**Kick-off: standard-size digital servo, 25 kg·cm class**

A hobby brand wants a servo motor for robot joints and radio-controlled models, sold under its own name and made by us under contract. Its customers break cheaper servos at the gears, and complain of heat when a joint holds a load. Volume is 20,000 a year.

**It must fit what customers own**
- Panel opening 41 × 20.5 mm; four M4 screws on 48.2 × 10 mm. The output axis is 10 mm from the centre of that pattern, toward the lead.
- Horns with the 25-tooth, 5.9 mm spline and an M3 screw.
- JR-type three-way plug, 2.54 mm pitch. Its contacts take 3 A steady and 5 A peak.
- Height without the spline at most 42 mm; mass with lead at most 75 g; lead at least 250 mm.

**Performance at 7.4 V (supply 6 to 8.4 V)**
- 2.45 N·m at stall on a 20 mm horn, pulling from any side.
- 0.83 N·m rated, which is 4.25 kg on that horn: held without limit, lifted for a third of the time.
- 545°/s unloaded.
- 180° of travel for pulses of 500 to 2,500 µs. Turning the joint past that by hand must do no harm.
- Free play at the output at most 0.5°.

**Use**
- Workshop and garden, 0 to 40 °C, with dust but no immersion. The case stays below 70 °C.
- The lead survives a 20 N tug.

**Cost and making**
Factory cost is to be 18 US dollars. We are a small-gear and moulding shop. Our finest hob is module 0.3, and our moulds place a bearing seat within a zone of 0.11 to 0.12 mm at best. Assemblers don't select or shim parts to fit.

## Design

## Torque, speed and the plug fix the ratio

The plug allows 5 A. A 17 mm coreless motor with 3.2 mN·m/A and 1.2 Ω then gives 16 mN·m. I allow stage efficiencies of 0.89, 0.89, 0.88 and 0.95, or 0.66 in all. The ratio must be at least 2.45 / (0.016 × 0.66) = 232.

Speed caps it from the other side: 21,300 rpm against the 91 rpm wanted gives 234. I take 50/10 × 49/11 × 35/10 × 33/11 = 234. There is almost no slack either way.

## Folding the train into 18 mm of width

The 20.5 mm opening leaves 18.1 mm between the walls.

| Choice | Taken | Rejected, and why |
|---|---|---|
| Meshes | four | Three need about 6.2:1 each. A 62-tooth wheel at module 0.3 is 18.6 mm across before its tips. |
| Motor place | upright, under the far gear pin | An axis of its own, 9 mm further on, falls at x = 19, in the end wall. |
| Second wheel | a bell over the motor pinion's hood | A flat wheel above the hood lifts the train 3.65 mm, to 41.2 mm. That spends nearly all the height allowed and gains nothing. |
| Middle case | aluminium | 1.2 mm of nylon round the motor adds about 5 K/W. |
| Gear deck | moulded | A milled deck would cut free play, but adds machining to every unit. |
| Sensor | potentiometer | A magnetic encoder doesn't wear, but costs more. |

The output stands at x = −10, a centre pin at 1 and the far pin at 10. The first and third gears turn separately on the centre pin. The deck's hood covers the motor pinion and carries the far pin.

## Each mesh gets the metal it needs

Tooth force is the pinion's torque over its pitch radius at stall. Force / (face × module), times a form factor near 3, gives the root stress. The brass yields at about 300 MPa, 7075 at 500 and the tempered wheel above 700.

| Mesh | Module | Face, mm | Force | Root stress | Pinion / wheel |
|---|---|---|---|---|---|
| 10:50 | 0.3 | 1.0 | 11 N | 110 MPa | brass / 7075 |
| 11:49 | 0.3 | 1.2 | 43 N | 360 MPa | hardened / tempered steel |
| 10:35 | 0.4 | 2.3 | 141 N | 460 MPa | both hardened |
| 11:33 | 0.5 | 3.4 | 316 N | 560 MPa | both hardened |

Pinions are shifted out by 0.4 module, which all but removes undercut and thickens the wall round the 2 mm pins. Wheels are shifted in by the same amount, so the centres stay at 9, 9, 9 and 11 mm. The first three wheels are each pressed on a pinion's cut-back teeth with 0.03 mm of interference.

## Holding the output

The last mesh pushes with 2.45 / 0.00825 / cos 20° = 316 N. The lower ball bearing sits inside the output wheel, 1.35 mm from the middle of the mesh; the upper is 7.45 mm above the lower. The upper takes 316 × 1.35 / 7.45 = 57 N and the lower 259 N.

A 20 mm horn adds 2.45 / 0.02 = 122 N, about 5.9 mm above the upper bearing. Pulling the worst way for each, it brings the lower bearing to 356 N and the upper to 277 N. The upper is a 6 × 12 × 3 bearing, rated 295 N. The same size below would take 344 N, 17% too much, so the lower one is 6 × 13 × 3.5, rated 440 N. The upper has 6% left if the horn pulls at that height; 1 mm higher would bring it to 57 + 122 × 14.35 / 7.45 = 292 N, so it must be checked with the horns in use, and higher ones need a stronger bearing.

The larger bearing leaves a rim of (14.85 − 13.01) / 2 = 0.92 mm under the output wheel's teeth, 0.8 of their height. The usual allowance for so thin a rim is 1.6 times the root stress: 900 MPa at stall and about 300 MPa at the rated torque. Case-hardened steel should bear that, as stalls are few and the bearing's ring backs the rim, but it is to be tested. The first and second pinions, with 0.38 and 0.65 mm over their bores, come to 760 and 790 MPa likewise.

The lower bearing sits on a hollow post of the deck, 6.03 mm outside. At its foot, 356 N × 1.75 mm / 19.5 mm³ = 32 MPa. The sharp corner there may see about 92 MPa, against some 110 MPa for conditioned nylon at room temperature and less when warm; that is an estimate, to be tested on a warm servo. Near 60 °C the nylon may not bear it, so the post has to be made of metal, as the bearing's 0.15 mm chamfer leaves little room to round the foot; in the model it is still nylon.

Eight tight tongues line up deck, case and cover. Fixed end play of 0.15 mm over the gears absorbs moulding scatter, so nobody picks shims.

## Getting the heat out

Holding the rated torque takes 0.83 / 234 / 0.0032 = 1.1 A, or 1.5 W in the winding. Lifting takes 1.7 A and about 3.5 W.

The can stands in a 17.1 mm bore, bedded in heat-conducting silicone. A 0.05 mm layer over 750 mm² at 1 W/mK is 0.07 K/W. The case is extruded, so its screw channels are open slots and machining is limited to the ends, the motor seat and two tapped holes.

## Sensor, board and lead

The potentiometer hangs under the deck. Its shaft passes up through the post into a coupler in the output gear. It has a 220° track and no stop, and neither has the gear, so turning past 180° meets nothing.

The board lies beside the motor and limits the supply to 5 A. A comb in the bottom cover pinches each wire of the lead. No wire crosses a moving joint.

## Pieces

| Piece | Material | Process, and what it asks |
|---|---|---|
| Top and bottom cover, deck | PA6-GF30 | moulded; draft, and close bands on the seats |
| Middle case | aluminium 6063-T6 | extruded, sawn, milled, bored, anodised |
| Motor pinion | brass C360 | turned, broached, hobbed |
| First wheel | aluminium 7075-T6 | turned, hobbed |
| Second wheel | 42CrMo4 | turned from tempered bar, hobbed |
| Other gears | 16MnCr5 | turned, hobbed, case-hardened; fits ground |
| Pin bushes | phosphor bronze | turned, knurled, reamed |
| Coupler; grommet | acetal; TPE | moulded |
| Label | PET | die-cut |
| Board | FR4 | etched and reflowed in a panel |

Bought: motor, potentiometer, two bearings, two pins, O-ring, washers, screws, and the lead with its plug.

## Assembly and service

1. Fit two bushes and the far pin to the deck. Slide the first gear in under the hood, then add the centre pin, lower bearing and motor.
2. Coat the motor with silicone and press the deck into the case. Add the second gear, the output gear with its coupler, and then the third gear, whose wheel overlaps the output wheel.
3. Load the top cover with bushes, O-ring, washers and upper bearing. Press it on over a sleeve that guards the O-ring, and drive its two screws.
4. Push the potentiometer into the coupler, which centres it, and screw it fast.
5. Thread the lead through its grommet, press it into the comb and solder the wires. Close the base with four long screws, test, and stick on the label.

For service, those four screws free the base, and slack in the wires lets the board come out. The gears need the two top screws out as well.

## Check against the brief

| Target | Verdict |
|---|---|
| Panel, horn | met: body 40.3 × 20.3 mm; it tips in lead end first, as the grommet stands out 5.2 mm; holes on 48.2 × 10 mm, axis 10 mm off centre; 25-tooth 5.9 mm spline, M3 |
| Height 42 mm | met: 37.5 mm |
| Mass 75 g | met: 66.2 g with the lead |
| Lead 250 mm, JR plug | met: about 300 mm; 1.7 A when lifting, against 3 A steady |
| 2.45 N·m at stall | to be tested: 2.47 N·m, if the train passes 66% |
| Stall on a horn from any side | to be tested: 356 N on a 440 N lower bearing and 277 N on a 295 N upper one, still to be checked with the horns in use; the wheel's rim rests on an estimate, and the post must be strengthened |
| Gears that don't break | to be tested: up to 900 MPa at the roots; the pressed wheels' grip, against 0.87 N·m on the third, is still to be worked out |
| 0.83 N·m, case below 70 °C | holding to be tested: I estimate a 21 K rise, so 61 °C; lifting missed on a 40 °C day: a third of the time lifting and holding in between would reach about 70 °C, so the cut-back stops it |
| 545°/s | likely missed: 546°/s is the bare motor's, and 0.05 mN·m of drag on it uses up the margin; it needs a faster winding, and a train that passes more than 66% |
| Supply 6 to 8.4 V | to be tested on the board |
| 180° by pulse | to be tested: the controller's code is still to be written |
| Turned past the ends | to be tested: there is nothing to hit, but the code must keep the motor off there |
| Free play 0.5° | missed: about 0.7° |
| Dust, 0 °C | to be tested: the shaft has an O-ring, the case joints no gaskets; cold grease will cost some speed and torque |
| 20 N tug | to be tested |
| Shop's limits | met: no gear is finer than module 0.3, seats have zones of 0.11 mm in the deck and 0.12 mm in the cover, and nothing is picked to fit |
| 18 dollars | not costed; the extruded case, moulded deck and potentiometer serve it, but parts and labour at 20,000 a year must be added up before release |

Tooth backlash alone makes 0.33° of the free play. The rest comes from the moulded centres, which is what the cheaper deck costs us, and from the running fits. To reach 0.5° with these teeth, the rest must fall from about 0.37° to 0.17°, but a third gear 0.025 mm loose on its pin takes 0.025 / 8.25 rad = 0.17° by itself. So the deck has to be milled, the top cover's seats bored, the gears' bores honed closer after pressing and the teeth cut with less backlash, to limits still to be worked out. I ask the buyer whether that is worth its cost, or whether 0.7° will do; unless 0.7° is accepted, it must be done before release. A stall leaves 5² × 1.2 = 30 W in the winding. The controller therefore cuts the current back to 1.1 A after a second, or as soon as a thermistor beside the case passes 65 °C, which is above the 61 °C of a long hold and short of the 70 °C allowed. Only its code does this; before release that must be written, and tested with the horn held fast. On a 40 °C day the 65 °C limit would also stop a lift: a third of the time lifting at 3.5 W and the rest holding at 1.5 W average 2.2 W, a rise of about 30 K to 70 °C. At 1.1 A the joint holds its rated load but can't lift it until the case cools. The rise must come below 25 K, by an aluminium bottom cover or a motor that loses less, and this duty must be tested too. The model has neither these changes nor the code yet: it still has the nylon bottom cover, the moulded deck and cover seats, and the present motor, gear bores and tooth backlash.

design.py (build123d, millimetres) builds the pieces and their assembly, and ends with product, the parts list, where each made piece names the folder of its shop programs. Its other words: bodies: what moves as one, the first standing still; joins: how the copies of a body hold; joints: a tree, each at 0 in the pose drawn; couples: gears, screws, belts and cables; cables: drawn only; order: each copy with the way it comes from, and how far; show: about six seconds of the product at work; yearly: how many are made in a year; spec: the ratings, loads, sizes and flows of such a product; drives: what moves each axis; tools: tool points with their payload; tolerances: datums, sizes and fits that matter, by piece. Part 1 of 2:

FILE: design.py
"""Standard-size digital servo, 25 kg cm: coreless motor, four spur meshes, potentiometer and control board."""
import math
from collections import namedtuple

from build123d import *


# x runs along the case, away from the lead. Case pieces are built at their height above the floor,
# round pieces on their own axis from z = 0.

# ---- Middle case
CASE_L, CASE_W, CASE_R = 40, 20, 1.2
CASE_Z, CASE_H = 5.4, 17
SEAM_Z = CASE_Z + CASE_H
CASE_WALL, SEAT_WALL, PORT_WALL = 1.4, 1.35, 1.1
RECESS_L, RECESS_W, RECESS_R = 38.1, 18.1, 1.3  # takes the deck above and the cover's lips below
DECK_RECESS, LIP_RECESS, BOARD_RECESS = 2, 1, 2  # depths
BOARD_RECESS_END, LEAD_IN = 0.2, 0.3
SEAT_D, SEAT_STOCK = 17.1, 0.25  # bored; the motor is bedded in it with heat-conducting silicone
PORT_SLIT, PORT_FILLET = 1.5, 0.45  # the screw channels are open, as an extrusion needs
PILLAR_R, PILLAR_TAP, PILLAR_DRILL = 1.7, 4.4, 5.5  # M1.6 for the top screws
DRAFT = 0.5  # of long moulded walls
BOSS_DRAFT = 1

# ---- Screws
SCREW_X, SCREW_Y = 17.8, 7.8
SCREW_D, SCREW_L, SCREW_HEAD_D, SCREW_HEAD_H = 2, 30, 3.5, 1
SCREW_CLEAR, SCREW_PILOT, SCREW_LEAD_IN = 2.2, 1.6, 0.6
TOP_SCREW_X, TOP_SCREW_Y = -3.6, 8.1
TOP_HEAD_D, TOP_HEAD_H = 2.8, 1.2
SMALL_D, SMALL_PITCH, SMALL_CLEAR, TOP_SCREW_L = 1.6, 0.35, 1.8, 16  # M1.6
MOTOR_SCREW_L, MOTOR_HEAD_D, MOTOR_HEAD_H = 4, 3.2, 1.3  # ISO 7045 M1.6
POT_SCREW_D, POT_SCREW_L, POT_HEAD_D, POT_HEAD_H, POT_PILOT, POT_CLEAR = 1.7, 5, 3, 1.2, 1.4, 1.9  # thread-forming
CORNERS = [(sx * SCREW_X, sy * SCREW_Y) for sx in (-1, 1) for sy in (-1, 1)]
TOP_SCREWS = [(TOP_SCREW_X, sy * TOP_SCREW_Y) for sy in (-1, 1)]

# ---- Gear train: 50/10 x 49/11 x 35/10 x 33/11 = 234 to 1
# backlash: taken off this gear's teeth. topping: modules taken off its tips, which leaves the pinions a land of 0.4 modules or more
Gear = namedtuple("Gear", "module teeth shift backlash topping", defaults=[0])
MOTOR_PINION, WHEEL_1 = Gear(0.3, 10, 0.4, 0.02, 0.15), Gear(0.3, 50, -0.4, 0.03)
PINION_1, WHEEL_2 = Gear(0.3, 11, 0.4, 0.02, 0.15), Gear(0.3, 49, -0.4, 0.03)
PINION_2, WHEEL_3 = Gear(0.4, 10, 0.4, 0.01, 0.15), Gear(0.4, 35, -0.4, 0.03)
PINION_3, OUTPUT_WHEEL = Gear(0.5, 11, 0.4, 0.01, 0.1), Gear(0.5, 33, -0.4, 0.015)
PRESSURE_ANGLE = 20
OUTPUT_X = -10
CENTRE_X = OUTPUT_X + PINION_3.module * (PINION_3.teeth + OUTPUT_WHEEL.teeth) / 2
FAR_X = CENTRE_X + PINION_2.module * (PINION_2.teeth + WHEEL_3.teeth) / 2  # the motor stands under the far pin
PIN_D, CENTRE_PIN_L, FAR_PIN_L = 2.005, 14, 9  # 2 m6, a push fit in the bushes at both ends
GEAR_BORE, FILM = 2.03, 0.05  # pressing the wheel on closes the bore by up to 0.015; FILM: room for grease between running faces
END_PLAY = 0.15  # over each gear; it takes up the scatter of the mouldings, so nothing is shimmed to fit
BUSH_SEAT, BUSH_D, BUSH_BORE, BUSH_L, BUSH_PROUD = 4, 4.04, 2, 2.5, 0.1  # knurled outside
BREAK = 0.1  # chamfer on the small turned pieces
BUSH_BAND, POST_BAND, NOSE_BAND, COVER_SEAT_BAND = 0.035, 0.04, 0.04, 0.05  # plus or minus on the moulded seats
DECK_ZONE, COVER_ZONE = 0.11, 0.12

# ---- Top cover
COVER_L, COVER_W, COVER_R, COVER_EDGE = 40.3, 20.3, 1.1, 0.3
SHOULDER_Z, ROOF_Z = 33.9, 36.7
CROWN_X0, CROWN_X1, CROWN_W, CROWN_LEAN = -19.2, 18.3, 17.8, 14
CROWN_R0, CROWN_R1, CROWN_EDGE, CROWN_BLEND = 1.7, 3, 0.35, 0.25
SLOPE_X, SLOPE, SLOPE_BLEND = 3.4, 4.3, 25
BOSS_D, BOSS_TOP_D, BOSS_Z, BOSS_EDGE, BOSS_BLEND = 12, 10.4, 37.5, 1, 0.5
SHAFT_HOLE = 6.2
NOTCH_D, NOTCH_EDGE = 4.3, 0.2
EAR_L, EAR_W, EAR_R, EAR_Z, EAR_T, EAR_EDGE = 55, 18.6, 0.6, 26.5, 2.5, 0.25
EAR_HOLE, EAR_PITCH_X, EAR_PITCH_Y = 4.4, 48.2, 10  # standard servo mount
EAR_RIB_W, EAR_RIB_H, EAR_RIB_TOE = 1.1, 1.9, 24.7
LABEL_START, LABEL_L, LABEL_W, LABEL_R0, LABEL_R1 = 1.3, 11.9, 15, 1, 1.8
LABEL_T, LABEL_RECESS, LABEL_PLAY = 0.15, 0.2, 0.1
WALL, INSIDE_R = 1.2, 0.3  # of the mouldings
CEILING_Z, COVER_BUSH_Z = 32.5, 32.3
SKIRT_Z = SEAM_Z + 0.1  # the cover lands on the deck before its skirt meets the case, so the screws clamp the deck
CORNER_BOSS_R, SIDE_BOSS_R, SIDE_BOSS_Z, RIB_T, CROWN_ROOM_R = 2.1, 1.9, 30.3, 1, 2
LEDGE_L, LEDGE_T, BRIDGE_W = 4.6, 0.9, 3.5
CORES = [(8, 135, 1.7), (7.7, 160, 1.2)]  # pairs of core holes round the bearing: radius, angle, diameter
SLOPE_PLANE = Plane((SLOPE_X, 0, ROOF_Z), x_dir=Vector(1, 0, 0).rotate(Axis.Y, SLOPE), z_dir=Vector(0, 0, 1).rotate(Axis.Y, SLOPE))
LABEL_PLANE = SLOPE_PLANE.offset(-LABEL_RECESS)

# ---- Gear deck
DECK_PLAY = 0.05
DECK_Z0, DECK_Z1 = SEAM_Z - DECK_RECESS, 23.3
DECK_BUSH_Z = DECK_Z1 + BUSH_PROUD - BUSH_L
TONGUE_L, TONGUE_T, TONGUE_H, TONGUE_PRESS = 4, 1.1, 1, 0.02  # eight tongues, tight in case and cover, hold the three in line
TONGUE_X, TONGUE_Y = 12.5, 3.5
HOOD_R, HOOD_BORE, HOOD_FRONT, HOOD_ROOF_Z, HOOD_Z = 4.1, 4.4, 1, 25, 28.1
PEAK_FRONT, WINDOW_FRONT, WINDOW_R = 3, 3.2, 4.3  # the roof overhangs wheel 1, and the plate has a window under it for the mould
FAR_BUSH_Z = HOOD_Z + BUSH_PROUD - BUSH_L
POST_BORE, COLLAR_D, COLLAR_FOOT_D, COLLAR_FRONT = 3.4, 7.4, 13, 3.1
MOTOR_SCREW_Z, MOTOR_SCREW_SEAT = 22.3, 3.4
POT_BOSS_D, POT_BOSS_H, ANVIL_HOLE = 3.4, 2.6, 3
SPRUE_X, SPRUE_D = -2.4, 2.6  # the stump of the sprue hangs free between the sensor and the motor's seat

# ---- Output gear and its bearings
SPLINE_TEETH, SPLINE_D, SPLINE_ROOT, SPLINE_LAND = 25, 5.9, 5.3, 0.2  # 25T servo spline
SPLINE_Z, SPLINE_TOP, SPLINE_CHAMFER = 37.7, 42.1, 0.6
RUN_OUT_D, RUN_OUT_W, JOURNAL_LEAD = 5.2, 0.6, 0.2  # the spline ends in a groove for the broach's chips
HORN_SCREW, HORN_TAP, HORN_DRILL, HORN_SINK = 3, 5, 6.5, 0.3  # M3
# Upper one: open MR126, static rating 295 N. Lower one: open 686, 440 N. At stall on a 20 mm horn they take up to 277 N and 356 N
BEARING_BORE, BEARING_D, BEARING_W = 6, 12, 3
INNER_RING_D, OUTER_RING_BORE = 7.7, 10.2
LOWER_D, LOWER_W, LOWER_INNER_D, LOWER_OUTER_BORE = 13, 3.5, 8, 11
POST_D, COVER_SEAT_D = BEARING_BORE + 0.03, BEARING_D - 0.05  # each bearing is pressed into its moulding, by that ring alone
JOURNAL_D, POCKET_D = BEARING_BORE - 0.008, LOWER_D + 0.01  # g6 and G6: the gear slides in, and no force passes the balls
OUTPUT_Z, OUTPUT_W, UPPER_BEARING_Z = 24.8, 4.8, CEILING_Z
NECK_D, NECK_Z, RING_RELIEF = 7, UPPER_BEARING_Z - END_PLAY, 0.3
SOCKET_AF, SOCKET_DEPTH, CHIP_ROOM = 4, 3, 0.8  # hexagon for the sensor coupler
SOCKET_Z = OUTPUT_Z + LOWER_W + RING_RELIEF
SHIM_T, SHIM_D, SHIM_BORE = 0.1, 11.9, 10  # the shim holds the gland's washer off the inner ring
# The ring is squeezed 17% and fills 73% of its gland; it keeps grease in and dust out, the case is not watertight
O_RING_CORD, GLAND_D, GLAND_L = 1, 7.65, 1.3
GLAND_Z = UPPER_BEARING_Z + BEARING_W + 2 * SHIM_T

# ---- Compound gears: each wheel is pressed on the cut-back teeth at the end of its pinion
MOTOR_PINION_Z, MOTOR_PINION_L = 21.7, 3
PINION_1_Z, PINION_1_L, STUB_1_L, WHEEL_1_BORE, WHEEL_1_W = DECK_BUSH_Z + BUSH_L + FILM, 2.7, 1.05, 3.5, 1
PINION_2_Z, PINION_2_L, STUB_2_L, WHEEL_2_BORE, WHEEL_2_W = FAR_BUSH_Z + BUSH_L + FILM, 3.9, 1.35, 4, 1.2
PINION_3_Z, PINION_3_L, STUB_3_L, WHEEL_3_BORE, WHEEL_3_W = PINION_1_Z + PINION_1_L + FILM, 5.95, 2.3, 6, 2.3
STUB_PRESS = 0.03  # the stubs are ground after hardening; a tighter fit would close the pinions' bores on their pins
STUB_1_D, STUB_2_D, STUB_3_D = WHEEL_1_BORE + STUB_PRESS, WHEEL_2_BORE + STUB_PRESS, WHEEL_3_BORE + STUB_PRESS
BELL_D, BELL_BORE, BELL_H, BELL_TOP = 10.6, 8.6, 4.85, 1.2
WEB_D, WEB_DEPTH = 11, 0.3
WHEEL_1_Z = PINION_1_Z + STUB_1_L - WHEEL_1_W
WHEEL_2_Z = PINION_2_Z + STUB_2_L - BELL_H
WHEEL_3_Z = PINION_3_Z + PINION_3_L - STUB_3_L

# ---- Motor and sensor
MOTOR_D, MOTOR_L, MOTOR_SHAFT, NOSE_D, NOSE_H = 17, 18, 1.5, 6, 1
NOSE_SEAT_D = NOSE_D + 0.04
MOTOR_FLAT, MOTOR_BOND = 1.3, 0.03  # the shaft's flat drives the pinion; retaining compound fills the play
MOTOR_SCREW_Y, MOTOR_TAP, TAG_Y, TAG_H = 6, 2.5, 5, 1.1
MOTOR_SCREWS = [(FAR_X, sy * MOTOR_SCREW_Y) for sy in (-1, 1)]
POT_W, POT_H, POT_SHAFT, POT_Z = 10, 5.5, 3, DECK_Z0 - 0.1
POT_EAR_Y, POT_EAR_W, POT_EAR_T = 6.8, 3.2, 0.8
POT_SCREWS, POT_EAR_Z = [(OUTPUT_X, sy * POT_EAR_Y) for sy in (-1, 1)], DECK_Z0 - POT_BOSS_H - POT_EAR_T
BLADE_D, BLADE_T, BLADE_L = 2.4, 1.2, 2.7
SLOT_D, SLOT_W, SLOT_LEAD = BLADE_D + 0.04, BLADE_T + 0.14, 0.25  # its round ends centre the sensor before that is screwed fast
CRUSH_R, CRUSH, CRUSH_PITCH = 0.25, 0.03, 1.4  # four ribs in the slot take up the play across the flats
COUPLER_PRESS = 0.08
POT_PITCH, POT_TAG_L, POT_TAG_DROP = 2.5, 2.5, 4.5

# ---- Bottom cover, grommet and board
BASE_L, BASE_W, BASE_R, BASE_FLOOR, BASE_EDGE = 40.1, 20.1, 1.3, 1.1, 0.2
STEP_X, STEP_Y, STEP_H, STEP_R = 16, 6, 1, 1.5
LIP_T, LIP_H, SIDE_LIP, END_LIP = 0.9, 0.8, (-14.5, 3), (4.7, 6.2)
LEAD_Z, WIRE_D = 3.9, 1.4
FLANGE_W, FLANGE_H, FLANGE_T = 6.8, 4, 1
ANCHOR_W, ANCHOR_H, ANCHOR_T = 9, 4.4, 1.5  # the grommet's inner flange
SLEEVE_W, SLEEVE_TIP_W, SLEEVE_TIP_H, SLEEVE_L = 6, 5.4, 2.6, 4.2
SLEEVE_H = 2 * (CASE_Z - LEAD_Z)
SLEEVE_SQUEEZE, LEAD_GRIP = 0.4, 0.2  # the case squeezes the grommet, and the grommet the lead
BOARD_T, BOARD_PLAY, BOARD_NOTCH, BOARD_R = 1, 0.15, 2.6, 1.2
BOARD_Z = CASE_Z + LIP_H
BOARD_X0, BOARD_X1, BOARD_Y = -RECESS_L / 2 + BOARD_PLAY, BOARD_RECESS_END - BOARD_PLAY, RECESS_W / 2 - BOARD_PLAY
COMB_X, COMB_W, COMB_Z, COMB_SLOT, COMB_PITCH = -13.8, 7.2, 5.3, 1.1, 2  # a comb pinches each wire of the lead and takes its pull
LEAD_PADS = [(-9.6, k * COMB_PITCH) for k in (-1, 0, 1)]  # ground, supply, pulse
MOTOR_PADS = [(-1.4, y) for y in (-4.2, 4.2)]
POT_PADS = [(-14.8, y) for y in (-7.6, -6, -4.4)]  # 3.3 V, wiper, ground
LEAD_HOLE, MOTOR_HOLE, POT_HOLE, MOTOR_WIRE_D, POT_WIRE_D = 1, 0.9, 0.7, 1.1, 0.8
SLACK_CENTRE, SLACK_R, SLACK_PITCH = (-5.9, -0.5), 4.4, 1  # the loop in the sensor's wires
BIGHT_X, BIGHT_Y, BIGHT_R = -6, 4.1, 3.3  # the bight in each of the motor's wires
PLUG_L, PLUG_W, PLUG_H, PLUG_PITCH, PLUG_ENTRY = 14, 7.9, 2.6, 2.54, 1.5  # JR servo plug

BELOW = (Align.CENTER, Align.CENTER, Align.MAX)
ABOVE = (Align.CENTER, Align.CENTER, Align.MIN)
OVER = (180, 0, 0)


def level(z):
    return Plane.XY.offset(z)


def tip_d(gear):
    return gear.module * (gear.teeth + 2 + 2 * gear.shift - 2 * gear.topping)


def root_d(gear):
    return gear.module * (gear.teeth - 2.5 + 2 * gear.shift)


def toothed(gear):
    """The outline of an involute gear with round roots, a tooth on +x."""
    alpha = math.radians(PRESSURE_ANGLE)
    base, root, tip = gear.module * gear.teeth / 2 * math.cos(alpha), root_d(gear) / 2, tip_d(gear) / 2
    start, pitch = max(base, root + gear.module / 2), 2 * math.pi / gear.teeth

    def half(r):
        roll = math.acos(min(base / r, 1))
        return (math.pi / 2 + 2 * gear.shift * math.tan(alpha) - gear.backlash / gear.module) / gear.teeth + math.tan(alpha) - alpha - math.tan(roll) + roll

    def at(r, angle):
        return r * math.cos(angle), r * math.sin(angle)

    with BuildSketch(mode=Mode.PRIVATE) as outline:
        with BuildLine():
            for k in range(gear.teeth):
                a = k * pitch
                for side in (-1, 1):
                    ThreePointArc(*[at(r, a + side * half(r)) for r in (start, (start + tip) / 2, tip)])
                ThreePointArc(at(tip, a - half(tip)), at(tip, a), at(tip, a + half(tip)))
                ThreePointArc(at(start, a + half(start)), at(root, a + pitch / 2), at(start, a + pitch - half(start)))
        make_face()
    return outline.sketch


def half_section(points):
    """A half section (radius, z) to revolve about z."""
    with BuildSketch(Plane.XZ, mode=Mode.PRIVATE) as section:
        Polygon(*points, align=None)
    return section.sketch


def rounded_pad(plane, x0, x1, width, r0, r1):
    """A rectangle from x0 to x1 with corner radii r0 and r1 at those ends."""
    with BuildSketch(plane, mode=Mode.PRIVATE) as pad:
        with Locations(((x0 + x1) / 2, 0)):
            Rectangle(x1 - x0, width)
        fillet(pad.vertices().group_by(Axis.X)[0], r0)
        fillet(pad.vertices().group_by(Axis.X)[-1], r1)
    return pad.sketch


def discs(z, places, r):
    with BuildSketch(level(z), mode=Mode.PRIVATE) as sketch:
        with Locations(*places):
            Circle(r)
    return sketch.sketch


def hanging(sketch, depth, angle):
    """A level sketch extruded downward, narrowing by the angle of draft."""
    with BuildPart(mode=Mode.PRIVATE) as prisms:
        for face in sketch.faces():
            with BuildPart() as prism:
                extrude(face, amount=depth, dir=(0, 0, -1))
                draft(prism.faces().filter_by(lambda f: abs(f.normal_at().Z) < 0.5), Plane(face.center(), z_dir=(0, 0, -1)), angle)
    return prisms.part


def corner_bosses(z):
    """Four bosses round the case screws, filled out into the walls."""
    with BuildSketch(level(z), mode=Mode.PRIVATE) as sketch:
        with GridLocations(2 * (SCREW_X + CORNER_BOSS_R), 2 * (SCREW_Y + CORNER_BOSS_R), 2, 2):
            RectangleRounded(4 * CORNER_BOSS_R, 4 * CORNER_BOSS_R, CORNER_BOSS_R)
        RectangleRounded(COVER_L - WALL, COVER_W - WALL, CASE_R, mode=Mode.INTERSECT)
    return sketch.sketch


def crown(inset, z0, r0):
    """The raised roof of the top cover from z0 up, or with an inset the room under it."""
    lean = math.tan(math.radians(CROWN_LEAN))
    side, top = inset + (z0 - SHOULDER_Z) * lean, ROOF_Z - inset
    with BuildPart(mode=Mode.PRIVATE) as roof:
        foot = rounded_pad(level(z0), CROWN_X0 + side, CROWN_X1 - side, CROWN_W - 2 * side, r0, CROWN_R1)
        extrude(foot, amount=top - z0, taper=CROWN_LEAN)
        with BuildSketch(Plane.XZ) as air:
            fall = CASE_L * math.tan(math.radians(SLOPE))
            Polygon((-CASE_L, top), (SLOPE_X, top), (SLOPE_X + CASE_L, top - fall), (SLOPE_X + CASE_L, top + 1), (-CASE_L, top + 1), align=None)
            fillet(air.vertices().sort_by_distance((SLOPE_X, top, 0))[0], SLOPE_BLEND)
        extrude(amount=CASE_W, both=True, mode=Mode.SUBTRACT)
        flanks = roof.faces().filter_by(lambda f: 0.1 < f.normal_at().Z < 0.5)
        fillet(ShapeList(flanks.edges()).filter_by(lambda e: e.bounding_box().min.Z > z0 + 0.5), CROWN_EDGE)
    return roof.part


def label_outline(play):
    return rounded_pad(LABEL_PLANE, LABEL_START - play, LABEL_START + LABEL_L + play, LABEL_W + 2 * play, LABEL_R0 + play, LABEL_R1 + play)


def make_top_cover():
    crown_h = ROOF_Z - CEILING_Z
    with BuildPart() as cover:
        # Skirt, drafted both ways from the underside of the ears
        with BuildSketch(level(EAR_Z), mode=Mode.PRIVATE) as parting:
            RectangleRounded(COVER_L, COVER_W, COVER_R)
        extrude(parting.sketch, amount=SHOULDER_Z - EAR_Z, taper=DRAFT)
        add(hanging(parting.sketch, EAR_Z - SKIRT_Z, DRAFT))
        fillet(cover.edges().group_by(Axis.Z)[-1], COVER_EDGE)
        # Ears with their ribs and holes
        with BuildPart() as ears:
            with BuildSketch(level(EAR_Z)):
                RectangleRounded(EAR_L, EAR_W, EAR_R)
            extrude(amount=EAR_T, taper=BOSS_DRAFT)
            fillet(ears.edges().group_by(Axis.Z)[-1], EAR_EDGE)
        with BuildSketch(Plane.XZ):
            root, foot = CASE_L / 2, EAR_Z + EAR_T
            Polygon((-EAR_RIB_TOE, foot), (EAR_RIB_TOE, foot), (root, foot + EAR_RIB_H), (-root, foot + EAR_RIB_H), align=None)
        extrude(amount=EAR_RIB_W / 2, both=True)
        with Locations((0, 0, EAR_Z)), GridLocations(EAR_PITCH_X, EAR_PITCH_Y, 2, 2):
            Cylinder(EAR_HOLE / 2, EAR_T, align=ABOVE, mode=Mode.SUBTRACT)
        # Crown with its notches for the top screws, output boss and label recess
        with BuildPart() as roof:
            add(crown(0, SHOULDER_Z, CROWN_R0))
            add(hanging(discs(BOSS_Z, TOP_SCREWS, NOTCH_D / 2), BOSS_Z - SHOULDER_Z, 2), mode=Mode.SUBTRACT)
            fillet(roof.edges(Select.NEW).filter_by(lambda e: (e @ 0.5).Z > SHOULDER_Z + 0.1), NOTCH_EDGE)
        with BuildPart() as boss:
            with Locations((OUTPUT_X, 0, ROOF_Z)):
                Cone(BOSS_D / 2, BOSS_TOP_D / 2, BOSS_Z - ROOF_Z, align=ABOVE)
            fillet(boss.edges().group_by(Axis.Z)[-1], BOSS_EDGE)
        for z, blend in ((SHOULDER_Z, CROWN_BLEND), (ROOF_Z, BOSS_BLEND)):
            fillet(cover.faces().filter_by(Plane.XY).filter_by_position(Axis.Z, z - 0.01, z + 0.01)[0].inner_wires()[0].edges(), blend)
        extrude(label_outline(LABEL_PLAY), amount=1, mode=Mode.SUBTRACT)
        # Gear room; the crown is cored out round the bearing, the bushes and the notches
        with BuildPart(mode=Mode.SUBTRACT) as room:
            with BuildSketch(level(SEAM_Z)):
                RectangleRounded(RECESS_L, RECESS_W, RECESS_R)
            extrude(amount=CEILING_Z - SEAM_Z, taper=DRAFT)
            fillet(room.edges().group_by(Axis.Z)[-1], INSIDE_R)
            add(split(crown(WALL, CEILING_Z, CROWN_ROOM_R), Plane.YZ.offset(TOP_SCREW_X + 0.3), mode=Mode.PRIVATE))
            for places, d in (([(OUTPUT_X, 0)], BEARING_D), ([(CENTRE_X, 0), (FAR_X, 0)], BUSH_SEAT), (TOP_SCREWS, NOTCH_D - 0.2)):
                add(hanging(discs(ROOF_Z, places, d / 2 + WALL - 0.1), crown_h, BOSS_DRAFT), mode=Mode.SUBTRACT)
            with BuildSketch(level(ROOF_Z), mode=Mode.PRIVATE) as spine:
                Rectangle(CASE_L, RIB_T)
                with Locations((CENTRE_X, 0)):
                    Rectangle(CENTRE_X - OUTPUT_X, BRIDGE_W, align=(Align.MAX, Align.CENTER))
            add(hanging(spine.sketch, crown_h, BOSS_DRAFT), mode=Mode.SUBTRACT)
            with BuildSketch(level(CEILING_Z)):
                for r, angle, d in CORES:
                    with Locations((OUTPUT_X, 0)), PolarLocations(r, 2, angle, 360 - 2 * angle, endpoint=True):
                        Circle(d / 2)
            extrude(amount=crown_h - WALL, taper=BOSS_DRAFT)
            # Screw bosses; those in the corners, and a ledge at each top screw, press on the deck
            add(hanging(corner_bosses(ROOF_Z), ROOF_Z - DECK_Z1, DRAFT), mode=Mode.SUBTRACT)
            with BuildSketch(level(ROOF_Z), mode=Mode.PRIVATE) as side_bosses:
                with Locations(*[(x, y + math.copysign(SIDE_BOSS_R, y)) for x, y in TOP_SCREWS]):
                    SlotOverall(4 * SIDE_BOSS_R, 2 * SIDE_BOSS_R, rotation=90)
            add(hanging(side_bosses.sketch, ROOF_Z - SIDE_BOSS_Z, DRAFT), mode=Mode.SUBTRACT)
            with BuildSketch(level(ROOF_Z), mode=Mode.PRIVATE) as ledges:
                with Locations((TOP_SCREW_X, 0)), GridLocations(0, RECESS_W, 1, 2):
                    Rectangle(LEDGE_L, 2 * LEDGE_T)
            add(hanging(ledges.sketch, ROOF_Z - DECK_Z1, DRAFT), mode=Mode.SUBTRACT)
        with Locations(*[(x, y, DECK_Z1) for x, y in CORNERS]):
            Cone(SCREW_PILOT / 2 + 0.05, SCREW_PILOT / 2 - 0.04, CEILING_Z - DECK_Z1, align=ABOVE, mode=Mode.SUBTRACT)
            Cone(SCREW_D / 2 + 0.05, SCREW_PILOT / 2, SCREW_LEAD_IN, align=ABOVE, mode=Mode.SUBTRACT)
        # Holes for the top screws
        with Locations(*[(x, y, DECK_Z1) for x, y in TOP_SCREWS]):
            Cone(SMALL_CLEAR / 2 + 0.04, SMALL_CLEAR / 2 - 0.06, SHOULDER_Z - DECK_Z1, align=ABOVE, mode=Mode.SUBTRACT)
        # Seats of the MR126 bearing, the 6 x 1 O-ring and the bushes, each with a lead-in
        with Locations((OUTPUT_X, 0, CEILING_Z)):
            for d, foot, top in ((COVER_SEAT_D, CEILING_Z, GLAND_Z), (GLAND_D, GLAND_Z, GLAND_Z + GLAND_L)):
                Cylinder(d / 2, top - CEILING_Z, align=ABOVE, mode=Mode.SUBTRACT)
                with Locations((0, 0, foot - CEILING_Z)):
                    Cone(d / 2 + 0.2, d / 2, LEAD_IN, align=ABOVE, mode=Mode.SUBTRACT)
            Cylinder(SHAFT_HOLE / 2, BOSS_Z - CEILING_Z, align=ABOVE, mode=Mode.SUBTRACT)
        with Locations((CENTRE_X, 0, CEILING_Z), (FAR_X, 0, CEILING_Z)):
            Cylinder(BUSH_SEAT / 2, COVER_BUSH_Z + BUSH_L - CEILING_Z, align=ABOVE, mode=Mode.SUBTRACT)
            Cone(BUSH_SEAT / 2 + 0.2, BUSH_SEAT / 2, LEAD_IN, align=ABOVE, mode=Mode.SUBTRACT)
        with Locations((CENTRE_X, 0, COVER_BUSH_Z)):
            Cylinder(BUSH_BORE / 2 + 0.2, BUSH_L + 2 * END_PLAY, align=ABOVE, mode=Mode.SUBTRACT)
    return cover.part


def make_label():
    with BuildPart() as label:
        extrude(rounded_pad(Plane.XY, LABEL_START, LABEL_START + LABEL_L, LABEL_W, LABEL_R0, LABEL_R1), amount=LABEL_T)
    return label.part


def case_section():
    """The extruded section: a seat for the motor, a bay for board and sensor, four open screw channels and two pillars."""
    with BuildSketch(mode=Mode.PRIVATE) as section:
        RectangleRounded(CASE_L, CASE_W, CASE_R)
        with BuildSketch(mode=Mode.SUBTRACT) as voids:
            with Locations((CASE_WALL - CASE_L / 2, 0)):
                Rectangle(FAR_X + CASE_L / 2 - CASE_WALL - SEAT_D / 2 + 2.25, CASE_W - 2 * CASE_WALL, align=(Align.MIN, Align.CENTER))
            with Locations((FAR_X, 0)):
                Circle(SEAT_D / 2 + SEAT_WALL, mode=Mode.SUBTRACT)
                Circle(SEAT_D / 2 - SEAT_STOCK)
            with Locations(*TOP_SCREWS):
                Circle(PILLAR_R, mode=Mode.SUBTRACT)
            with Locations(*CORNERS[:2]):
                Circle(SCREW_CLEAR / 2 + PORT_WALL, mode=Mode.SUBTRACT)
            for x, y in CORNERS:
                with Locations(Location((x, y), math.degrees(math.atan2(-math.copysign(1, y), -math.copysign(1, x))))):
                    Circle(SCREW_CLEAR / 2)
                    Rectangle(2 * SCREW_CLEAR, PORT_SLIT, align=(Align.MIN, Align.CENTER))
            fillet(voids.vertices(), PORT_FILLET)
    return section.sketch


def make_middle_case():
    with BuildPart() as case:
        with BuildSketch(level(CASE_Z)):
            add(case_section())
        extrude(amount=CASE_H)
        # Recesses for the deck, the bottom cover's lips and the board
        for z, depth in ((SEAM_Z, -DECK_RECESS), (CASE_Z, LIP_RECESS)):
            with BuildSketch(level(z)):
                RectangleRounded(RECESS_L, RECESS_W, RECESS_R)
            extrude(amount=depth, mode=Mode.SUBTRACT)
        for end in (0, -1):
            chamfer(case.faces().sort_by(Axis.Z)[end].inner_wires()[0].edges(), LEAD_IN)
        extrude(rounded_pad(level(CASE_Z), -RECESS_L / 2, BOARD_RECESS_END, RECESS_W, RECESS_R, RECESS_R), amount=BOARD_RECESS, mode=Mode.SUBTRACT)
        extrude(discs(CASE_Z, [(FAR_X, 0)], SEAT_D / 2), amount=CASE_H, mode=Mode.SUBTRACT)
        with Locations(*[(x, y, DECK_Z0) for x, y in TOP_SCREWS]):
            Cylinder(SMALL_D / 2, PILLAR_TAP, align=BELOW, mode=Mode.SUBTRACT)
            Cylinder((SMALL_D - SMALL_PITCH) / 2, PILLAR_DRILL, align=BELOW, mode=Mode.SUBTRACT)
    return case.part


def base_blank():
    """The bottom cover's outside, with a step at each corner for a screw head."""
    with BuildPart(mode=Mode.PRIVATE) as blank:
        with BuildSketch(level(CASE_Z), mode=Mode.PRIVATE) as rim:
            RectangleRounded(BASE_L, BASE_W, BASE_R)
        add(hanging(rim.sketch, CASE_Z, DRAFT))
        with BuildSketch():
            with GridLocations(2 * STEP_X + CASE_W / 2, 2 * STEP_Y + CASE_W / 2, 2, 2):
                RectangleRounded(CASE_W / 2, CASE_W / 2, STEP_R)
        extrude(amount=STEP_H, taper=2, mode=Mode.SUBTRACT)
        fillet(blank.edges().group_by(Axis.Z)[0], BASE_EDGE)
    return blank.part


def make_bottom_cover():
    with BuildPart() as cover:
        add(base_blank())
        # Room and corner bosses
        with BuildSketch(level(CASE_Z), mode=Mode.PRIVATE) as room:
            Rectangle(BASE_L - 2 * WALL, BASE_W - 2 * WALL)
            add(corner_bosses(0), mode=Mode.SUBTRACT)
            fillet(room.vertices().filter_by(lambda v: abs(v.X) > SCREW_X + 0.1 or abs(v.Y) > SCREW_Y + 0.1), 2 * INSIDE_R)
        with BuildPart(mode=Mode.SUBTRACT) as hollow:
            add(hanging(room.sketch, CASE_Z - BASE_FLOOR, BOSS_DRAFT))
            fillet(hollow.edges().group_by(Axis.Z)[0], INSIDE_R)
        # Lips: they enter the middle case, and the long ones carry the board
        lip_x, lip_y = RECESS_L / 2 - DECK_PLAY - LIP_T / 2, RECESS_W / 2 - DECK_PLAY - LIP_T / 2
        with BuildSketch(level(BASE_FLOOR)):
            with Locations((sum(SIDE_LIP) / 2, 0)), GridLocations(0, 2 * lip_y, 1, 2):
                Rectangle(SIDE_LIP[1] - SIDE_LIP[0], LIP_T + 0.08)
            with GridLocations(2 * lip_x, sum(END_LIP), 2, 2):
                Rectangle(LIP_T + 0.08, END_LIP[1] - END_LIP[0])
        extrude(amount=BOARD_Z - BASE_FLOOR, taper=DRAFT)
        # Comb for the lead: three slots with flared mouths
        with BuildSketch(level(BASE_FLOOR)):
            with Locations((COMB_X, 0)):
                Rectangle(WALL, COMB_W)
        extrude(amount=COMB_Z - BASE_FLOOR, taper=DRAFT)
        with BuildSketch(Plane.YZ.offset(COMB_X)):
            with Locations((0, LEAD_Z)), GridLocations(COMB_PITCH, 0, 3, 1):
                half = [(COMB_SLOT / 2 - 0.02, -WIRE_D / 2), (COMB_SLOT / 2 + 0.02, WIRE_D / 2), (WIRE_D / 2 + 0.05, COMB_Z - LEAD_Z)]
                Polygon(*half, *[(-y, z) for y, z in reversed(half)], align=None)
        extrude(amount=WALL, both=True, mode=Mode.SUBTRACT)
        # Holes for the case screws
        with Locations(*[(x, y, STEP_H) for x, y in CORNERS]):
            Cone(SCREW_CLEAR / 2, SCREW_CLEAR / 2 + 0.05, CASE_Z - STEP_H, align=ABOVE, mode=Mode.SUBTRACT)
        # Notch for the grommet
        with Locations((-BASE_L / 2, 0, CASE_Z)):
            Box(4 * WALL, SLEEVE_W, SLEEVE_H, align=BELOW, mode=Mode.SUBTRACT)
    return cover.part


def peak(z, front, r, back):
    """A circle's segment before the far pin: its arc reaches to front, and its chord, at back, spans a circle of radius r about the pin."""
    y = math.sqrt(r**2 - back**2)
    with BuildSketch(level(z), mode=Mode.PRIVATE) as segment:
        with BuildLine():
            arc = ThreePointArc((FAR_X - back, y), (FAR_X - front, 0), (FAR_X - back, -y))
            Line(arc @ 1, arc @ 0)
        make_face()
    return segment.sketch


def shaft_rooms():
    """The bore of the deck's post, the room under its hood, and the window."""
    with BuildPart(mode=Mode.PRIVATE) as rooms:
        extrude(discs(DECK_Z0, [(OUTPUT_X, 0)], POST_BORE / 2), amount=OUTPUT_Z + LOWER_W - DECK_Z0, taper=DRAFT)
        extrude(discs(DECK_Z0, [(FAR_X, 0)], HOOD_BORE / 2), amount=HOOD_ROOF_Z - DECK_Z0, taper=BOSS_DRAFT)
        extrude(peak(DECK_Z0, WINDOW_FRONT, WINDOW_R, HOOD_FRONT), amount=HOOD_ROOF_Z - DECK_Z0, taper=DRAFT)
    return rooms.part


def sprue(length):
    """The sprue that feeds the deck from below."""
    return hanging(discs(DECK_Z0, [(SPRUE_X, 0)], SPRUE_D / 2), length, BOSS_DRAFT)


def make_gear_deck():
    # The plate that carries motor, sensor, gear pins and lower bearing
    with BuildPart() as deck:
        with BuildSketch(level(SEAM_Z), mode=Mode.PRIVATE) as parting:
            RectangleRounded(RECESS_L - 2 * DECK_PLAY, RECESS_W - 2 * DECK_PLAY, RECESS_R)
        extrude(parting.sketch, amount=DECK_Z1 - SEAM_Z, taper=BOSS_DRAFT)
        add(hanging(parting.sketch, DECK_RECESS, BOSS_DRAFT))
        # Tongues, chamfered toward case and cover
        for plane, room, along in ((Plane.YZ, RECESS_W, TONGUE_X), (Plane.XZ, RECESS_L, TONGUE_Y)):
            with BuildSketch(plane.offset(-along), plane.offset(along)) as tongues:
                with Locations((0, DECK_Z0)):
                    Rectangle(room + 2 * TONGUE_PRESS, DECK_Z1 + TONGUE_H - DECK_Z0, align=(Align.CENTER, Align.MIN))
                    chamfer(tongues.vertices(), LEAD_IN)
                    Rectangle(room - 2 * TONGUE_T, DECK_Z1, align=(Align.CENTER, Align.MIN), mode=Mode.SUBTRACT)
            extrude(amount=TONGUE_L / 2, both=True)
        # Hollow post for the lower bearing, on a conical collar that leaves room for wheel 1
        with BuildPart():
            with Locations((OUTPUT_X, 0, DECK_Z1)):
                Cone(COLLAR_FOOT_D / 2, COLLAR_D / 2, OUTPUT_Z - DECK_Z1, align=ABOVE)
            split(bisect_by=Plane.YZ.offset(OUTPUT_X + COLLAR_FRONT), keep=Keep.BOTTOM)
        with BuildPart() as post:
            with Locations((OUTPUT_X, 0, OUTPUT_Z)):
                Cylinder(POST_D / 2, LOWER_W, align=ABOVE)
            chamfer(post.edges().group_by(Axis.Z)[-1], LEAD_IN)
        # Hood over the motor pinion, open toward wheel 1, with the far pin's bush in its roof
        with BuildSketch(level(DECK_Z1)):
            with Locations((FAR_X, 0)):
                Circle(HOOD_R)
            split(bisect_by=Plane.YZ.offset(FAR_X - HOOD_FRONT), keep=Keep.TOP)
            add(peak(0, PEAK_FRONT, HOOD_R, HOOD_FRONT))
        extrude(amount=HOOD_Z - DECK_Z1, taper=BOSS_DRAFT)
        add(shaft_rooms(), mode=Mode.SUBTRACT)
        # Seats for the two bushes; under the middle one, a hole for the anvil that takes the pin's press force
        with Locations((CENTRE_X, 0, DECK_Z1), (FAR_X, 0, HOOD_Z)):
            Cylinder(BUSH_SEAT / 2, BUSH_L - BUSH_PROUD, align=BELOW, mode=Mode.SUBTRACT)
            Cone(BUSH_SEAT / 2, BUSH_SEAT / 2 + 0.2, LEAD_IN, align=BELOW, mode=Mode.SUBTRACT)
        with Locations((CENTRE_X, 0, DECK_Z1)):
            Hole(ANVIL_HOLE / 2)
        # Pilot and screw holes for the motor
        with Locations((FAR_X, 0, DECK_Z0)):
            Cylinder(NOSE_SEAT_D / 2, NOSE_H + 0.2, align=ABOVE, mode=Mode.SUBTRACT)
            Cone(NOSE_D / 2 + LEAD_IN, NOSE_D / 2, LEAD_IN, align=ABOVE, mode=Mode.SUBTRACT)
        with Locations(*[(x, y, DECK_Z1) for x, y in MOTOR_SCREWS]):
            CounterBoreHole(SMALL_CLEAR / 2, MOTOR_SCREW_SEAT / 2, DECK_Z1 - MOTOR_SCREW_Z, DECK_Z1 - DECK_Z0)
        # Bosses for the sensor's ears, and a lead-in for its shaft
        add(hanging(discs(DECK_Z0, POT_SCREWS, POT_BOSS_D / 2), POT_BOSS_H, DRAFT))
        with Locations(*[(x, y, DECK_Z0 - POT_BOSS_H) for x, y in POT_SCREWS]):
            Cone(POT_PILOT / 2 + 0.03, POT_PILOT / 2 - 0.02, POT_SCREW_L - POT_EAR_T + 0.6, align=ABOVE, mode=Mode.SUBTRACT)
            Cone(POT_SCREW_D / 2 + 0.05, POT_PILOT / 2, SCREW_LEAD_IN, align=ABOVE, mode=Mode.SUBTRACT)
        with Locations((OUTPUT_X, 0, DECK_Z0)):
            Cone(POST_BORE / 2 + LEAD_IN, POST_BORE / 2 - LEAD_IN, 2 * LEAD_IN, align=ABOVE, mode=Mode.SUBTRACT)
        # Stump of the sprue, cut level with the bosses
        add(sprue(POT_BOSS_H))
        # The screws pass through open notches in the edge
        with BuildSketch(level(DECK_Z0)):
            with GridLocations(2 * SCREW_X + SCREW_CLEAR, 2 * SCREW_Y + SCREW_CLEAR, 2, 2):
                RectangleRounded(2 * SCREW_CLEAR, 2 * SCREW_CLEAR, SCREW_CLEAR / 2)
            with Locations((TOP_SCREW_X, 0)), GridLocations(0, 2 * TOP_SCREW_Y + SMALL_CLEAR, 1, 2):
                SlotOverall(2 * SMALL_CLEAR, SMALL_CLEAR, rotation=90)
        extrude(amount=DECK_Z1 - DECK_Z0, mode=Mode.SUBTRACT)
    return deck.part


def spline_points():
    """Corners of the spline's vee teeth."""
    pitch, land = 2 * math.pi / SPLINE_TEETH, SPLINE_LAND / SPLINE_D
    corners = ((SPLINE_D, -land), (SPLINE_D, land), (SPLINE_ROOT, pitch / 2))
    return [(d / 2 * math.cos(k * pitch + a), d / 2 * math.sin(k * pitch + a)) for k in range(SPLINE_TEETH) for d, a in corners]


def make_output_gear():
    top, seat, spline = SPLINE_TOP - OUTPUT_Z, NECK_Z - OUTPUT_Z, SPLINE_Z - OUTPUT_Z
    floor, r = SOCKET_Z - OUTPUT_Z, SPLINE_D / 2
    with BuildPart() as gear:
        with BuildPart():
            with BuildSketch(level(spline)):
                Polygon(*spline_points(), align=None)
            extrude(amount=top - spline)
            revolve(half_section([(r - SPLINE_CHAMFER, top), (r + 0.1, top - SPLINE_CHAMFER - 0.1), (r + 0.1, top)]), Axis.Z, mode=Mode.SUBTRACT)
        extrude(toothed(OUTPUT_WHEEL), amount=OUTPUT_W)
        Cylinder(NECK_D / 2, seat, align=ABOVE)
        with BuildPart() as journal:
            Cylinder(JOURNAL_D / 2, spline - RUN_OUT_W, align=ABOVE)
            chamfer(journal.edges().group_by(Axis.Z)[-1], JOURNAL_LEAD)
        Cylinder(RUN_OUT_D / 2, spline, align=ABOVE)
        # Seat of the lower 686 bearing, relieved over its inner ring, and the coupler's socket
        Cylinder(POCKET_D / 2, LOWER_W, align=ABOVE, mode=Mode.SUBTRACT)
        Cone(POCKET_D / 2 + LEAD_IN, POCKET_D / 2, LEAD_IN, align=ABOVE, mode=Mode.SUBTRACT)
        Cylinder(LOWER_OUTER_BORE / 2, floor, align=ABOVE, mode=Mode.SUBTRACT)
        Cylinder(SOCKET_AF / 2, floor + SOCKET_DEPTH + CHIP_ROOM, align=ABOVE, mode=Mode.SUBTRACT)
        with BuildSketch(level(floor)):
            RegularPolygon(SOCKET_AF / 2, 6, major_radius=False)
        extrude(amount=SOCKET_DEPTH, mode=Mode.SUBTRACT)
        # M3 for the horn's screw
        with Locations((0, 0, top)):
            CounterSinkHole(HORN_SCREW / 2, HORN_SCREW / 2 + HORN_SINK, HORN_TAP, 90)
            Hole(2.5 / 2, HORN_DRILL)
    return gear.part


def stepped_pinion(gear, length, end, shoulder, stub_d):
    """A pinion whose teeth are cut back from one end to a shoulder; the wheel is pressed on there."""
    with BuildPart(mode=Mode.PRIVATE) as pinion:
        extrude(toothed(gear), amount=length)
        stub, out, lead = stub_d / 2, tip_d(gear), math.copysign(BREAK, shoulder - end)
        revolve(half_section([(stub - BREAK, end), (out, end), (out, shoulder), (stub, shoulder), (stub, end + lead)]), Axis.Z, mode=Mode.SUBTRACT)
        Cylinder(GEAR_BORE / 2, length, align=ABOVE, mode=Mode.SUBTRACT)
    return pinion.part


def make_pinion_1():
    return stepped_pinion(PINION_1, PINION_1_L, 0, STUB_1_L, STUB_1_D)


def make_pinion_2():
    return stepped_pinion(PINION_2, PINION_2_L, 0, STUB_2_L, STUB_2_D)


def make_pinion_3():
    return stepped_pinion(PINION_3, PINION_3_L, PINION_3_L, PINION_3_L - STUB_3_L, STUB_3_D)


def flatted(play):
    """The section of the motor's shaft end, or with play that of the pinion's bore."""
    with BuildSketch(mode=Mode.PRIVATE) as section:
        Circle((MOTOR_SHAFT + play) / 2)
        split(bisect_by=Plane.YZ.offset(MOTOR_FLAT - MOTOR_SHAFT / 2 + play / 2), keep=Keep.BOTTOM)
    return section.sketch


def make_motor_pinion():
    with BuildPart() as pinion:
        extrude(toothed(MOTOR_PINION), amount=MOTOR_PINION_L)
        extrude(flatted(MOTOR_BOND), amount=MOTOR_PINION_L, mode=Mode.SUBTRACT)
        Cone(MOTOR_SHAFT / 2 + BREAK, 0, MOTOR_SHAFT / 2 + BREAK, align=ABOVE, mode=Mode.SUBTRACT)
    return pinion.part


def make_wheel_1():
    with BuildPart() as wheel:
        extrude(toothed(WHEEL_1), amount=WHEEL_1_W)
        with Locations((0, 0, WHEEL_1_W)):
            CounterSinkHole(WHEEL_1_BORE / 2, WHEEL_1_BORE / 2 + BREAK, WHEEL_1_W, 90)
    return wheel.part


def make_wheel_2():
    with BuildPart() as wheel:
        extrude(toothed(WHEEL_2), amount=WHEEL_2_W)
        # The bell covers the deck's hood
        Cylinder(BELL_D / 2, BELL_H, align=ABOVE)
        chamfer(wheel.edges().group_by(Axis.Z)[-1], 0.3)
        Cylinder(BELL_BORE / 2, BELL_H - BELL_TOP, align=ABOVE, mode=Mode.SUBTRACT)
        with Locations((0, 0, BELL_H)):
            CounterSinkHole(WHEEL_2_BORE / 2, WHEEL_2_BORE / 2 + BREAK, BELL_H, 90)
    return wheel.part


def make_wheel_3():
    with BuildPart() as wheel:
        extrude(toothed(WHEEL_3), amount=WHEEL_3_W)
        with Locations((0, 0, WHEEL_3_W)):
            CounterBoreHole(WHEEL_3_BORE / 2, WEB_D / 2, WEB_DEPTH, WHEEL_3_W)
    return wheel.part


def make_pin_bush():
    with BuildPart() as bush:
        Cylinder(BUSH_D / 2, BUSH_L, align=ABOVE)
        chamfer(bush.edges().filter_by(GeomType.CIRCLE), 2 * BREAK)
        with Locations((0, 0, BUSH_L)):
            CounterSinkHole(BUSH_BORE / 2, BUSH_BORE / 2 + BREAK, BUSH_L, 90)
    return bush.part


def blade(d, across):
    """A round with two flats: the end of the sensor's shaft, or the slot that takes it."""
    with BuildSketch(mode=Mode.PRIVATE) as sketch:
        Circle(d / 2)
        Rectangle(2 * d, across, mode=Mode.INTERSECT)
    return sketch.sketch


def make_sensor_coupler():
    with BuildPart() as coupler:
        with BuildSketch():
            RegularPolygon((SOCKET_AF + COUPLER_PRESS) / 2, 6, major_radius=False)
        extrude(amount=SOCKET_DEPTH - 0.1)
        chamfer(coupler.edges().group_by(Axis.Z)[-1], 0.2)
        # Slot with its crush ribs, and a lead-in
        with BuildSketch():
            add(blade(SLOT_D, SLOT_W))
            with GridLocations(CRUSH_PITCH, BLADE_T + 2 * (CRUSH_R - CRUSH), 2, 2):
                Circle(CRUSH_R, mode=Mode.SUBTRACT)
        extrude(amount=SOCKET_DEPTH, mode=Mode.SUBTRACT)
        extrude(blade(SLOT_D + 2 * SLOT_LEAD, SLOT_W + 2 * SLOT_LEAD), amount=3 * SLOT_LEAD, taper=30, mode=Mode.SUBTRACT)
    return coupler.part


def lead_slot(x):
    with BuildSketch(Plane.YZ.offset(x), mode=Mode.PRIVATE) as slot:
        SlotOverall(3 * WIRE_D - LEAD_GRIP, WIRE_D - LEAD_GRIP)
    return slot.sketch


def make_grommet():
    """Along x, with the outer face of the bottom cover's wall at x = 0."""
    with BuildPart() as grommet:
        with BuildSketch(Plane.YZ):
            RectangleRounded(FLANGE_W, FLANGE_H, 0.3)
        extrude(amount=-FLANGE_T)
        with BuildSketch(Plane.YZ.offset(WALL + 0.05)):
            with Locations((0, FLANGE_H / 2)):
                RectangleRounded(ANCHOR_W, ANCHOR_H, 0.3, align=(Align.CENTER, Align.MAX))
        extrude(amount=ANCHOR_T)
        with BuildSketch(Plane.YZ):
            Rectangle(SLEEVE_W, SLEEVE_H + SLEEVE_SQUEEZE)
        extrude(amount=WALL + 0.05)
        with BuildSketch(Plane.YZ.offset(-FLANGE_T)):
            RectangleRounded(SLEEVE_W, SLEEVE_H, 0.3)
        with BuildSketch(Plane.YZ.offset(-FLANGE_T - SLEEVE_L)):
            RectangleRounded(SLEEVE_TIP_W, SLEEVE_TIP_H, 0.3)
        loft()
        extrude(lead_slot(0), amount=2 * SLEEVE_L, both=True, mode=Mode.SUBTRACT)
    return grommet.part


def board_outline():
    with BuildSketch(mode=Mode.PRIVATE) as outline:
        with Locations(((BOARD_X0 + BOARD_X1) / 2, 0)):
            Rectangle(BOARD_X1 - BOARD_X0, 2 * BOARD_Y)
        fillet(outline.vertices().group_by(Axis.X)[-1], BOARD_R)
        with Locations((BOARD_X0, -BOARD_Y), (BOARD_X0, BOARD_Y)):
            RectangleRounded(2 * BOARD_NOTCH, 2 * BOARD_NOTCH, BOARD_R, mode=Mode.SUBTRACT)
    return outline.sketch


def make_control_board():
    with BuildPart() as board:
        extrude(board_outline(), amount=BOARD_T)
        for pads, d in ((LEAD_PADS, LEAD_HOLE), (MOTOR_PADS, MOTOR_HOLE), (POT_PADS, POT_HOLE)):
            with Locations(*pads):
                Hole(d / 2)
    return board.part


# ---- Bought parts


def make_motor_can():
    with BuildPart() as can:
        Cylinder(MOTOR_D / 2, MOTOR_L, align=BELOW)
        fillet(can.edges().group_by(Axis.Z)[-1], 0.6)
        chamfer(can.edges().group_by(Axis.Z)[0], 0.3)
        Cylinder(NOSE_D / 2, NOSE_H, align=ABOVE)
        with Locations((0, 0, -MOTOR_L)):
            Cylinder(NOSE_D / 2 - 0.5, NOSE_H, align=BELOW)
            with GridLocations(0, 2 * TAG_Y, 1, 2):
                Box(1.6, 0.4, TAG_H, align=BELOW)
        with GridLocations(0, 2 * MOTOR_SCREW_Y, 1, 2):
            Cylinder(SMALL_D / 2, MOTOR_TAP, align=BELOW, mode=Mode.SUBTRACT)
        with Locations((0, 0, NOSE_H)):
            Cylinder(MOTOR_SHAFT / 2 + 0.02, MOTOR_L, align=BELOW, mode=Mode.SUBTRACT)
    return can.part


def make_motor_rotor():
    shoulder = MOTOR_PINION_Z - DECK_Z0
    with BuildPart() as shaft:
        with BuildSketch(level(shoulder)):
            add(flatted(0))
        extrude(amount=MOTOR_PINION_L)
        chamfer(shaft.edges().group_by(Axis.Z)[-1], 0.15)
        with Locations((0, 0, shoulder)):
            Cylinder(MOTOR_SHAFT / 2, shoulder + MOTOR_L - NOSE_H - FILM, align=BELOW)
    return shaft.part

def make_sensor_body():
    with BuildPart() as body:
        with BuildSketch():
            RectangleRounded(POT_W, POT_W, 0.6)
        extrude(amount=-POT_H)
        with BuildSketch(level(POT_EAR_Z - POT_Z)):
            SlotCenterToCenter(2 * POT_EAR_Y, POT_EAR_W, rotation=90)
            with GridLocations(0, 2 * POT_EAR_Y, 1, 2):
                Circle(POT_CLEAR / 2, mode=Mode.SUBTRACT)
        extrude(amount=POT_EAR_T)
        with Locations((POT_W / 2, 0, -POT_TAG_DROP)), GridLocations(0, POT_PITCH, 1, 3):
            Box(POT_TAG_L, 1, 0.3, align=(Align.MIN, Align.CENTER, Align.CENTER))
        Cylinder(POT_SHAFT / 2 + 0.02, POT_H - 1, align=BELOW, mode=Mode.SUBTRACT)
    return body.part


def make_sensor_shaft():
    foot, neck = 1 + FILM - POT_H, SOCKET_Z - POT_Z - END_PLAY
    with BuildPart() as shaft:
        with Locations((0, 0, foot)):
            Cylinder(POT_SHAFT / 2, neck - foot, align=ABOVE)
        with BuildSketch(level(neck)):
            add(blade(BLADE_D, BLADE_T))
        extrude(amount=BLADE_L)
        chamfer(shaft.edges().group_by(Axis.Z)[-1], 0.3)
    return shaft.part


def inner_ring(d, width):
    with BuildPart(mode=Mode.PRIVATE) as ring:
        Cylinder(d / 2, width, align=ABOVE)
        Cylinder(BEARING_BORE / 2, width, align=ABOVE, mode=Mode.SUBTRACT)
        chamfer(ring.edges().filter_by(GeomType.CIRCLE).sort_by(SortBy.RADIUS)[:2], 0.15)
    return ring.part


def outer_ring(d, width, inner_d, bore):
    with BuildPart(mode=Mode.PRIVATE) as ring:
        Cylinder(d / 2, width, align=ABOVE)
        chamfer(ring.edges().filter_by(GeomType.CIRCLE), 0.15)
        Cylinder(inner_d / 2 + 0.02, width, align=ABOVE, mode=Mode.SUBTRACT)
        with Locations((0, 0, 0), (0, 0, width)):
            Cylinder(bore / 2, 0.3, mode=Mode.SUBTRACT)
    return ring.part


def make_bearing_inner_ring():
    return inner_ring(INNER_RING_D, BEARING_W)


def make_bearing_outer_ring():
    return outer_ring(BEARING_D, BEARING_W, INNER_RING_D, OUTER_RING_BORE)


def make_lower_inner_ring():
    return inner_ring(LOWER_INNER_D, LOWER_W)


def make_lower_outer_ring():
    return outer_ring(LOWER_D, LOWER_W, LOWER_INNER_D, LOWER_OUTER_BORE)


def make_shaft_ring():
    with BuildPart() as ring:
        Torus((BEARING_BORE + O_RING_CORD) / 2, O_RING_CORD / 2)
    return ring.part


def shim(bore, d):
    with BuildPart(mode=Mode.PRIVATE) as washer:
        Cylinder(d / 2, SHIM_T, align=ABOVE)
        Cylinder(bore / 2, SHIM_T, align=ABOVE, mode=Mode.SUBTRACT)
    return washer.part


def make_bearing_shim():
    return shim(SHIM_BORE, SHIM_D)


def make_gland_washer():
    return shim(SHAFT_HOLE, SHIM_D)


def dowel(length):
    with BuildPart(mode=Mode.PRIVATE) as pin:
        Cylinder(PIN_D / 2, length, align=ABOVE)
        chamfer(pin.edges().filter_by(GeomType.CIRCLE), 0.2)
    return pin.part


def make_centre_pin():
    return dowel(CENTRE_PIN_L)


def make_far_pin():
    return dowel(FAR_PIN_L)


def pan_screw(d, length, head_d, head_h, dome):
    with BuildPart(mode=Mode.PRIVATE) as screw:
        Cylinder(head_d / 2, head_h, align=ABOVE)
        fillet(screw.edges().group_by(Axis.Z)[-1], dome)
        Cylinder(d / 2, length, align=BELOW)
        chamfer(screw.edges().group_by(Axis.Z)[0], 0.12 * d)
        for plane in (Plane.XZ, Plane.YZ):  # cross recess
            with BuildSketch(plane):
                Polygon((-0.28 * head_d, head_h), (-0.08 * head_d, 0.25 * head_h), (0.08 * head_d, 0.25 * head_h), (0.28 * head_d, head_h), align=None)
            extrude(amount=0.07 * head_d, both=True, mode=Mode.SUBTRACT)
    return screw.part


def make_case_screw():
    return pan_screw(SCREW_D, SCREW_L, SCREW_HEAD_D, SCREW_HEAD_H, dome=0.2)


def make_top_screw():
    return pan_screw(SMALL_D, TOP_SCREW_L, TOP_HEAD_D, TOP_HEAD_H, dome=0.7)


def make_motor_screw():
    return pan_screw(SMALL_D, MOTOR_SCREW_L, MOTOR_HEAD_D, MOTOR_HEAD_H, dome=0.7)


def make_sensor_screw():
    return pan_screw(POT_SCREW_D, POT_SCREW_L, POT_HEAD_D, POT_HEAD_H, dome=0.6)


def make_plug():
    """Along x from the wire end; two bevelled edges key it."""
    with BuildPart() as plug:
        Box(PLUG_L, PLUG_W, PLUG_H, align=(Align.MIN, Align.CENTER, Align.MIN))
        chamfer(plug.edges().filter_by(Axis.X).group_by(Axis.Z)[0], 0.6)
        with Locations((0, 0, PLUG_H / 2)), GridLocations(0, PLUG_PITCH, 1, 3):
            Box(2 * PLUG_ENTRY, 1.8, 1.8, mode=Mode.SUBTRACT)  # wire entries
        with Locations((PLUG_L, 0, PLUG_H / 2)), GridLocations(0, PLUG_PITCH, 1, 3):
            Box(12, 0.9, 0.9, mode=Mode.SUBTRACT)  # sockets
        with Locations((PLUG_L / 2, 0, PLUG_H)), GridLocations(0, PLUG_PITCH, 1, 3):
            Box(4, 1.4, 0.8, mode=Mode.SUBTRACT)  # latch windows
    return plug.part


# ---- Wiring

# The lead, 300 long from the case: (length, turn in degrees, height at the end) for each stretch. Its far part lies coiled
LEAD_START = -BASE_L / 2 - FLANGE_T - SLEEVE_L
LEAD_WAY = [(6, 6, 3.1), (12, -6, 2.5), (20, 0, 3.1), (34, 0, 4.9), (14, 0, 4.7), *[(9, 45, 4.5 - 0.2 * k) for k in range(20)],
            (9, 0, WIRE_D / 2), (6, 45, WIRE_D / 2), (6, 45, WIRE_D / 2), (9, 0, PLUG_H / 2)]


def lead_stations():
    """Place and heading of the lead's middle wire at the end of each stretch."""
    place, heading = Vector(LEAD_START, 0, LEAD_Z), 180
    stations = [(place, heading)]
    for length, turn, z in LEAD_WAY:
        half = math.radians(turn) / 2
        chord = length * math.sin(half) / half if turn else length
        place = place + Vector(chord, 0, z - place.Z).rotate(Axis.Z, heading + turn / 2)
        heading += turn
        stations.append((place, heading))
    return stations


def wire(d, colour, *way):
    return {"d": d, "finish": colour + " plastic", "through": [["case", [round(v, 2) for v in place], [round(v, 3) for v in heading]] for place, heading in way]}


def lead_wire(k, colour):
    """Wire k (0 to 2) from its pad on the board, through comb and grommet, to the plug."""
    side, (x, y) = k - 1, LEAD_PADS[k]
    level_run = [(COMB_X + WALL / 2, y), (COMB_X - WALL / 2, y), (-BASE_L / 2 + WALL + ANCHOR_T - 0.3, side * WIRE_D)]
    way = [((x, y, BOARD_Z), (-0.47, 0, -0.88)), *(((*place, LEAD_Z), (-1, 0, 0)) for place in level_run)]
    *flat, plug = lead_stations()
    for (place, heading), ahead, pitch in [*((station, 0, WIRE_D) for station in flat), (plug, PLUG_ENTRY, PLUG_PITCH)]:
        way.append((place + Vector(ahead, -side * pitch, 0).rotate(Axis.Z, heading), Vector(1, 0, 0).rotate(Axis.Z, heading)))
    return wire(WIRE_D, colour, *way)


def motor_wire(k, colour):
    """Down from the board, round a bight that lets it be soldered with the base open, and along the floor to a tag of the motor."""
    side, (x, y), z = 2 * k - 1, MOTOR_PADS[k], DECK_Z0 - MOTOR_L - TAG_H + 0.4
    return wire(MOTOR_WIRE_D, colour, ((x, y, BOARD_Z), (-0.2, -0.6 * side, -0.77)), ((BIGHT_X, side * (BIGHT_Y - BIGHT_R), z + 1), (-0.97, 0, -0.24)),
                ((BIGHT_X - BIGHT_R, side * BIGHT_Y, z + 0.2), (0, side, 0)), ((BIGHT_X, side * (BIGHT_Y + BIGHT_R), z), (1, 0, 0)), ((FAR_X - 0.8, side * TAG_Y, z), (1, 0, 0)))
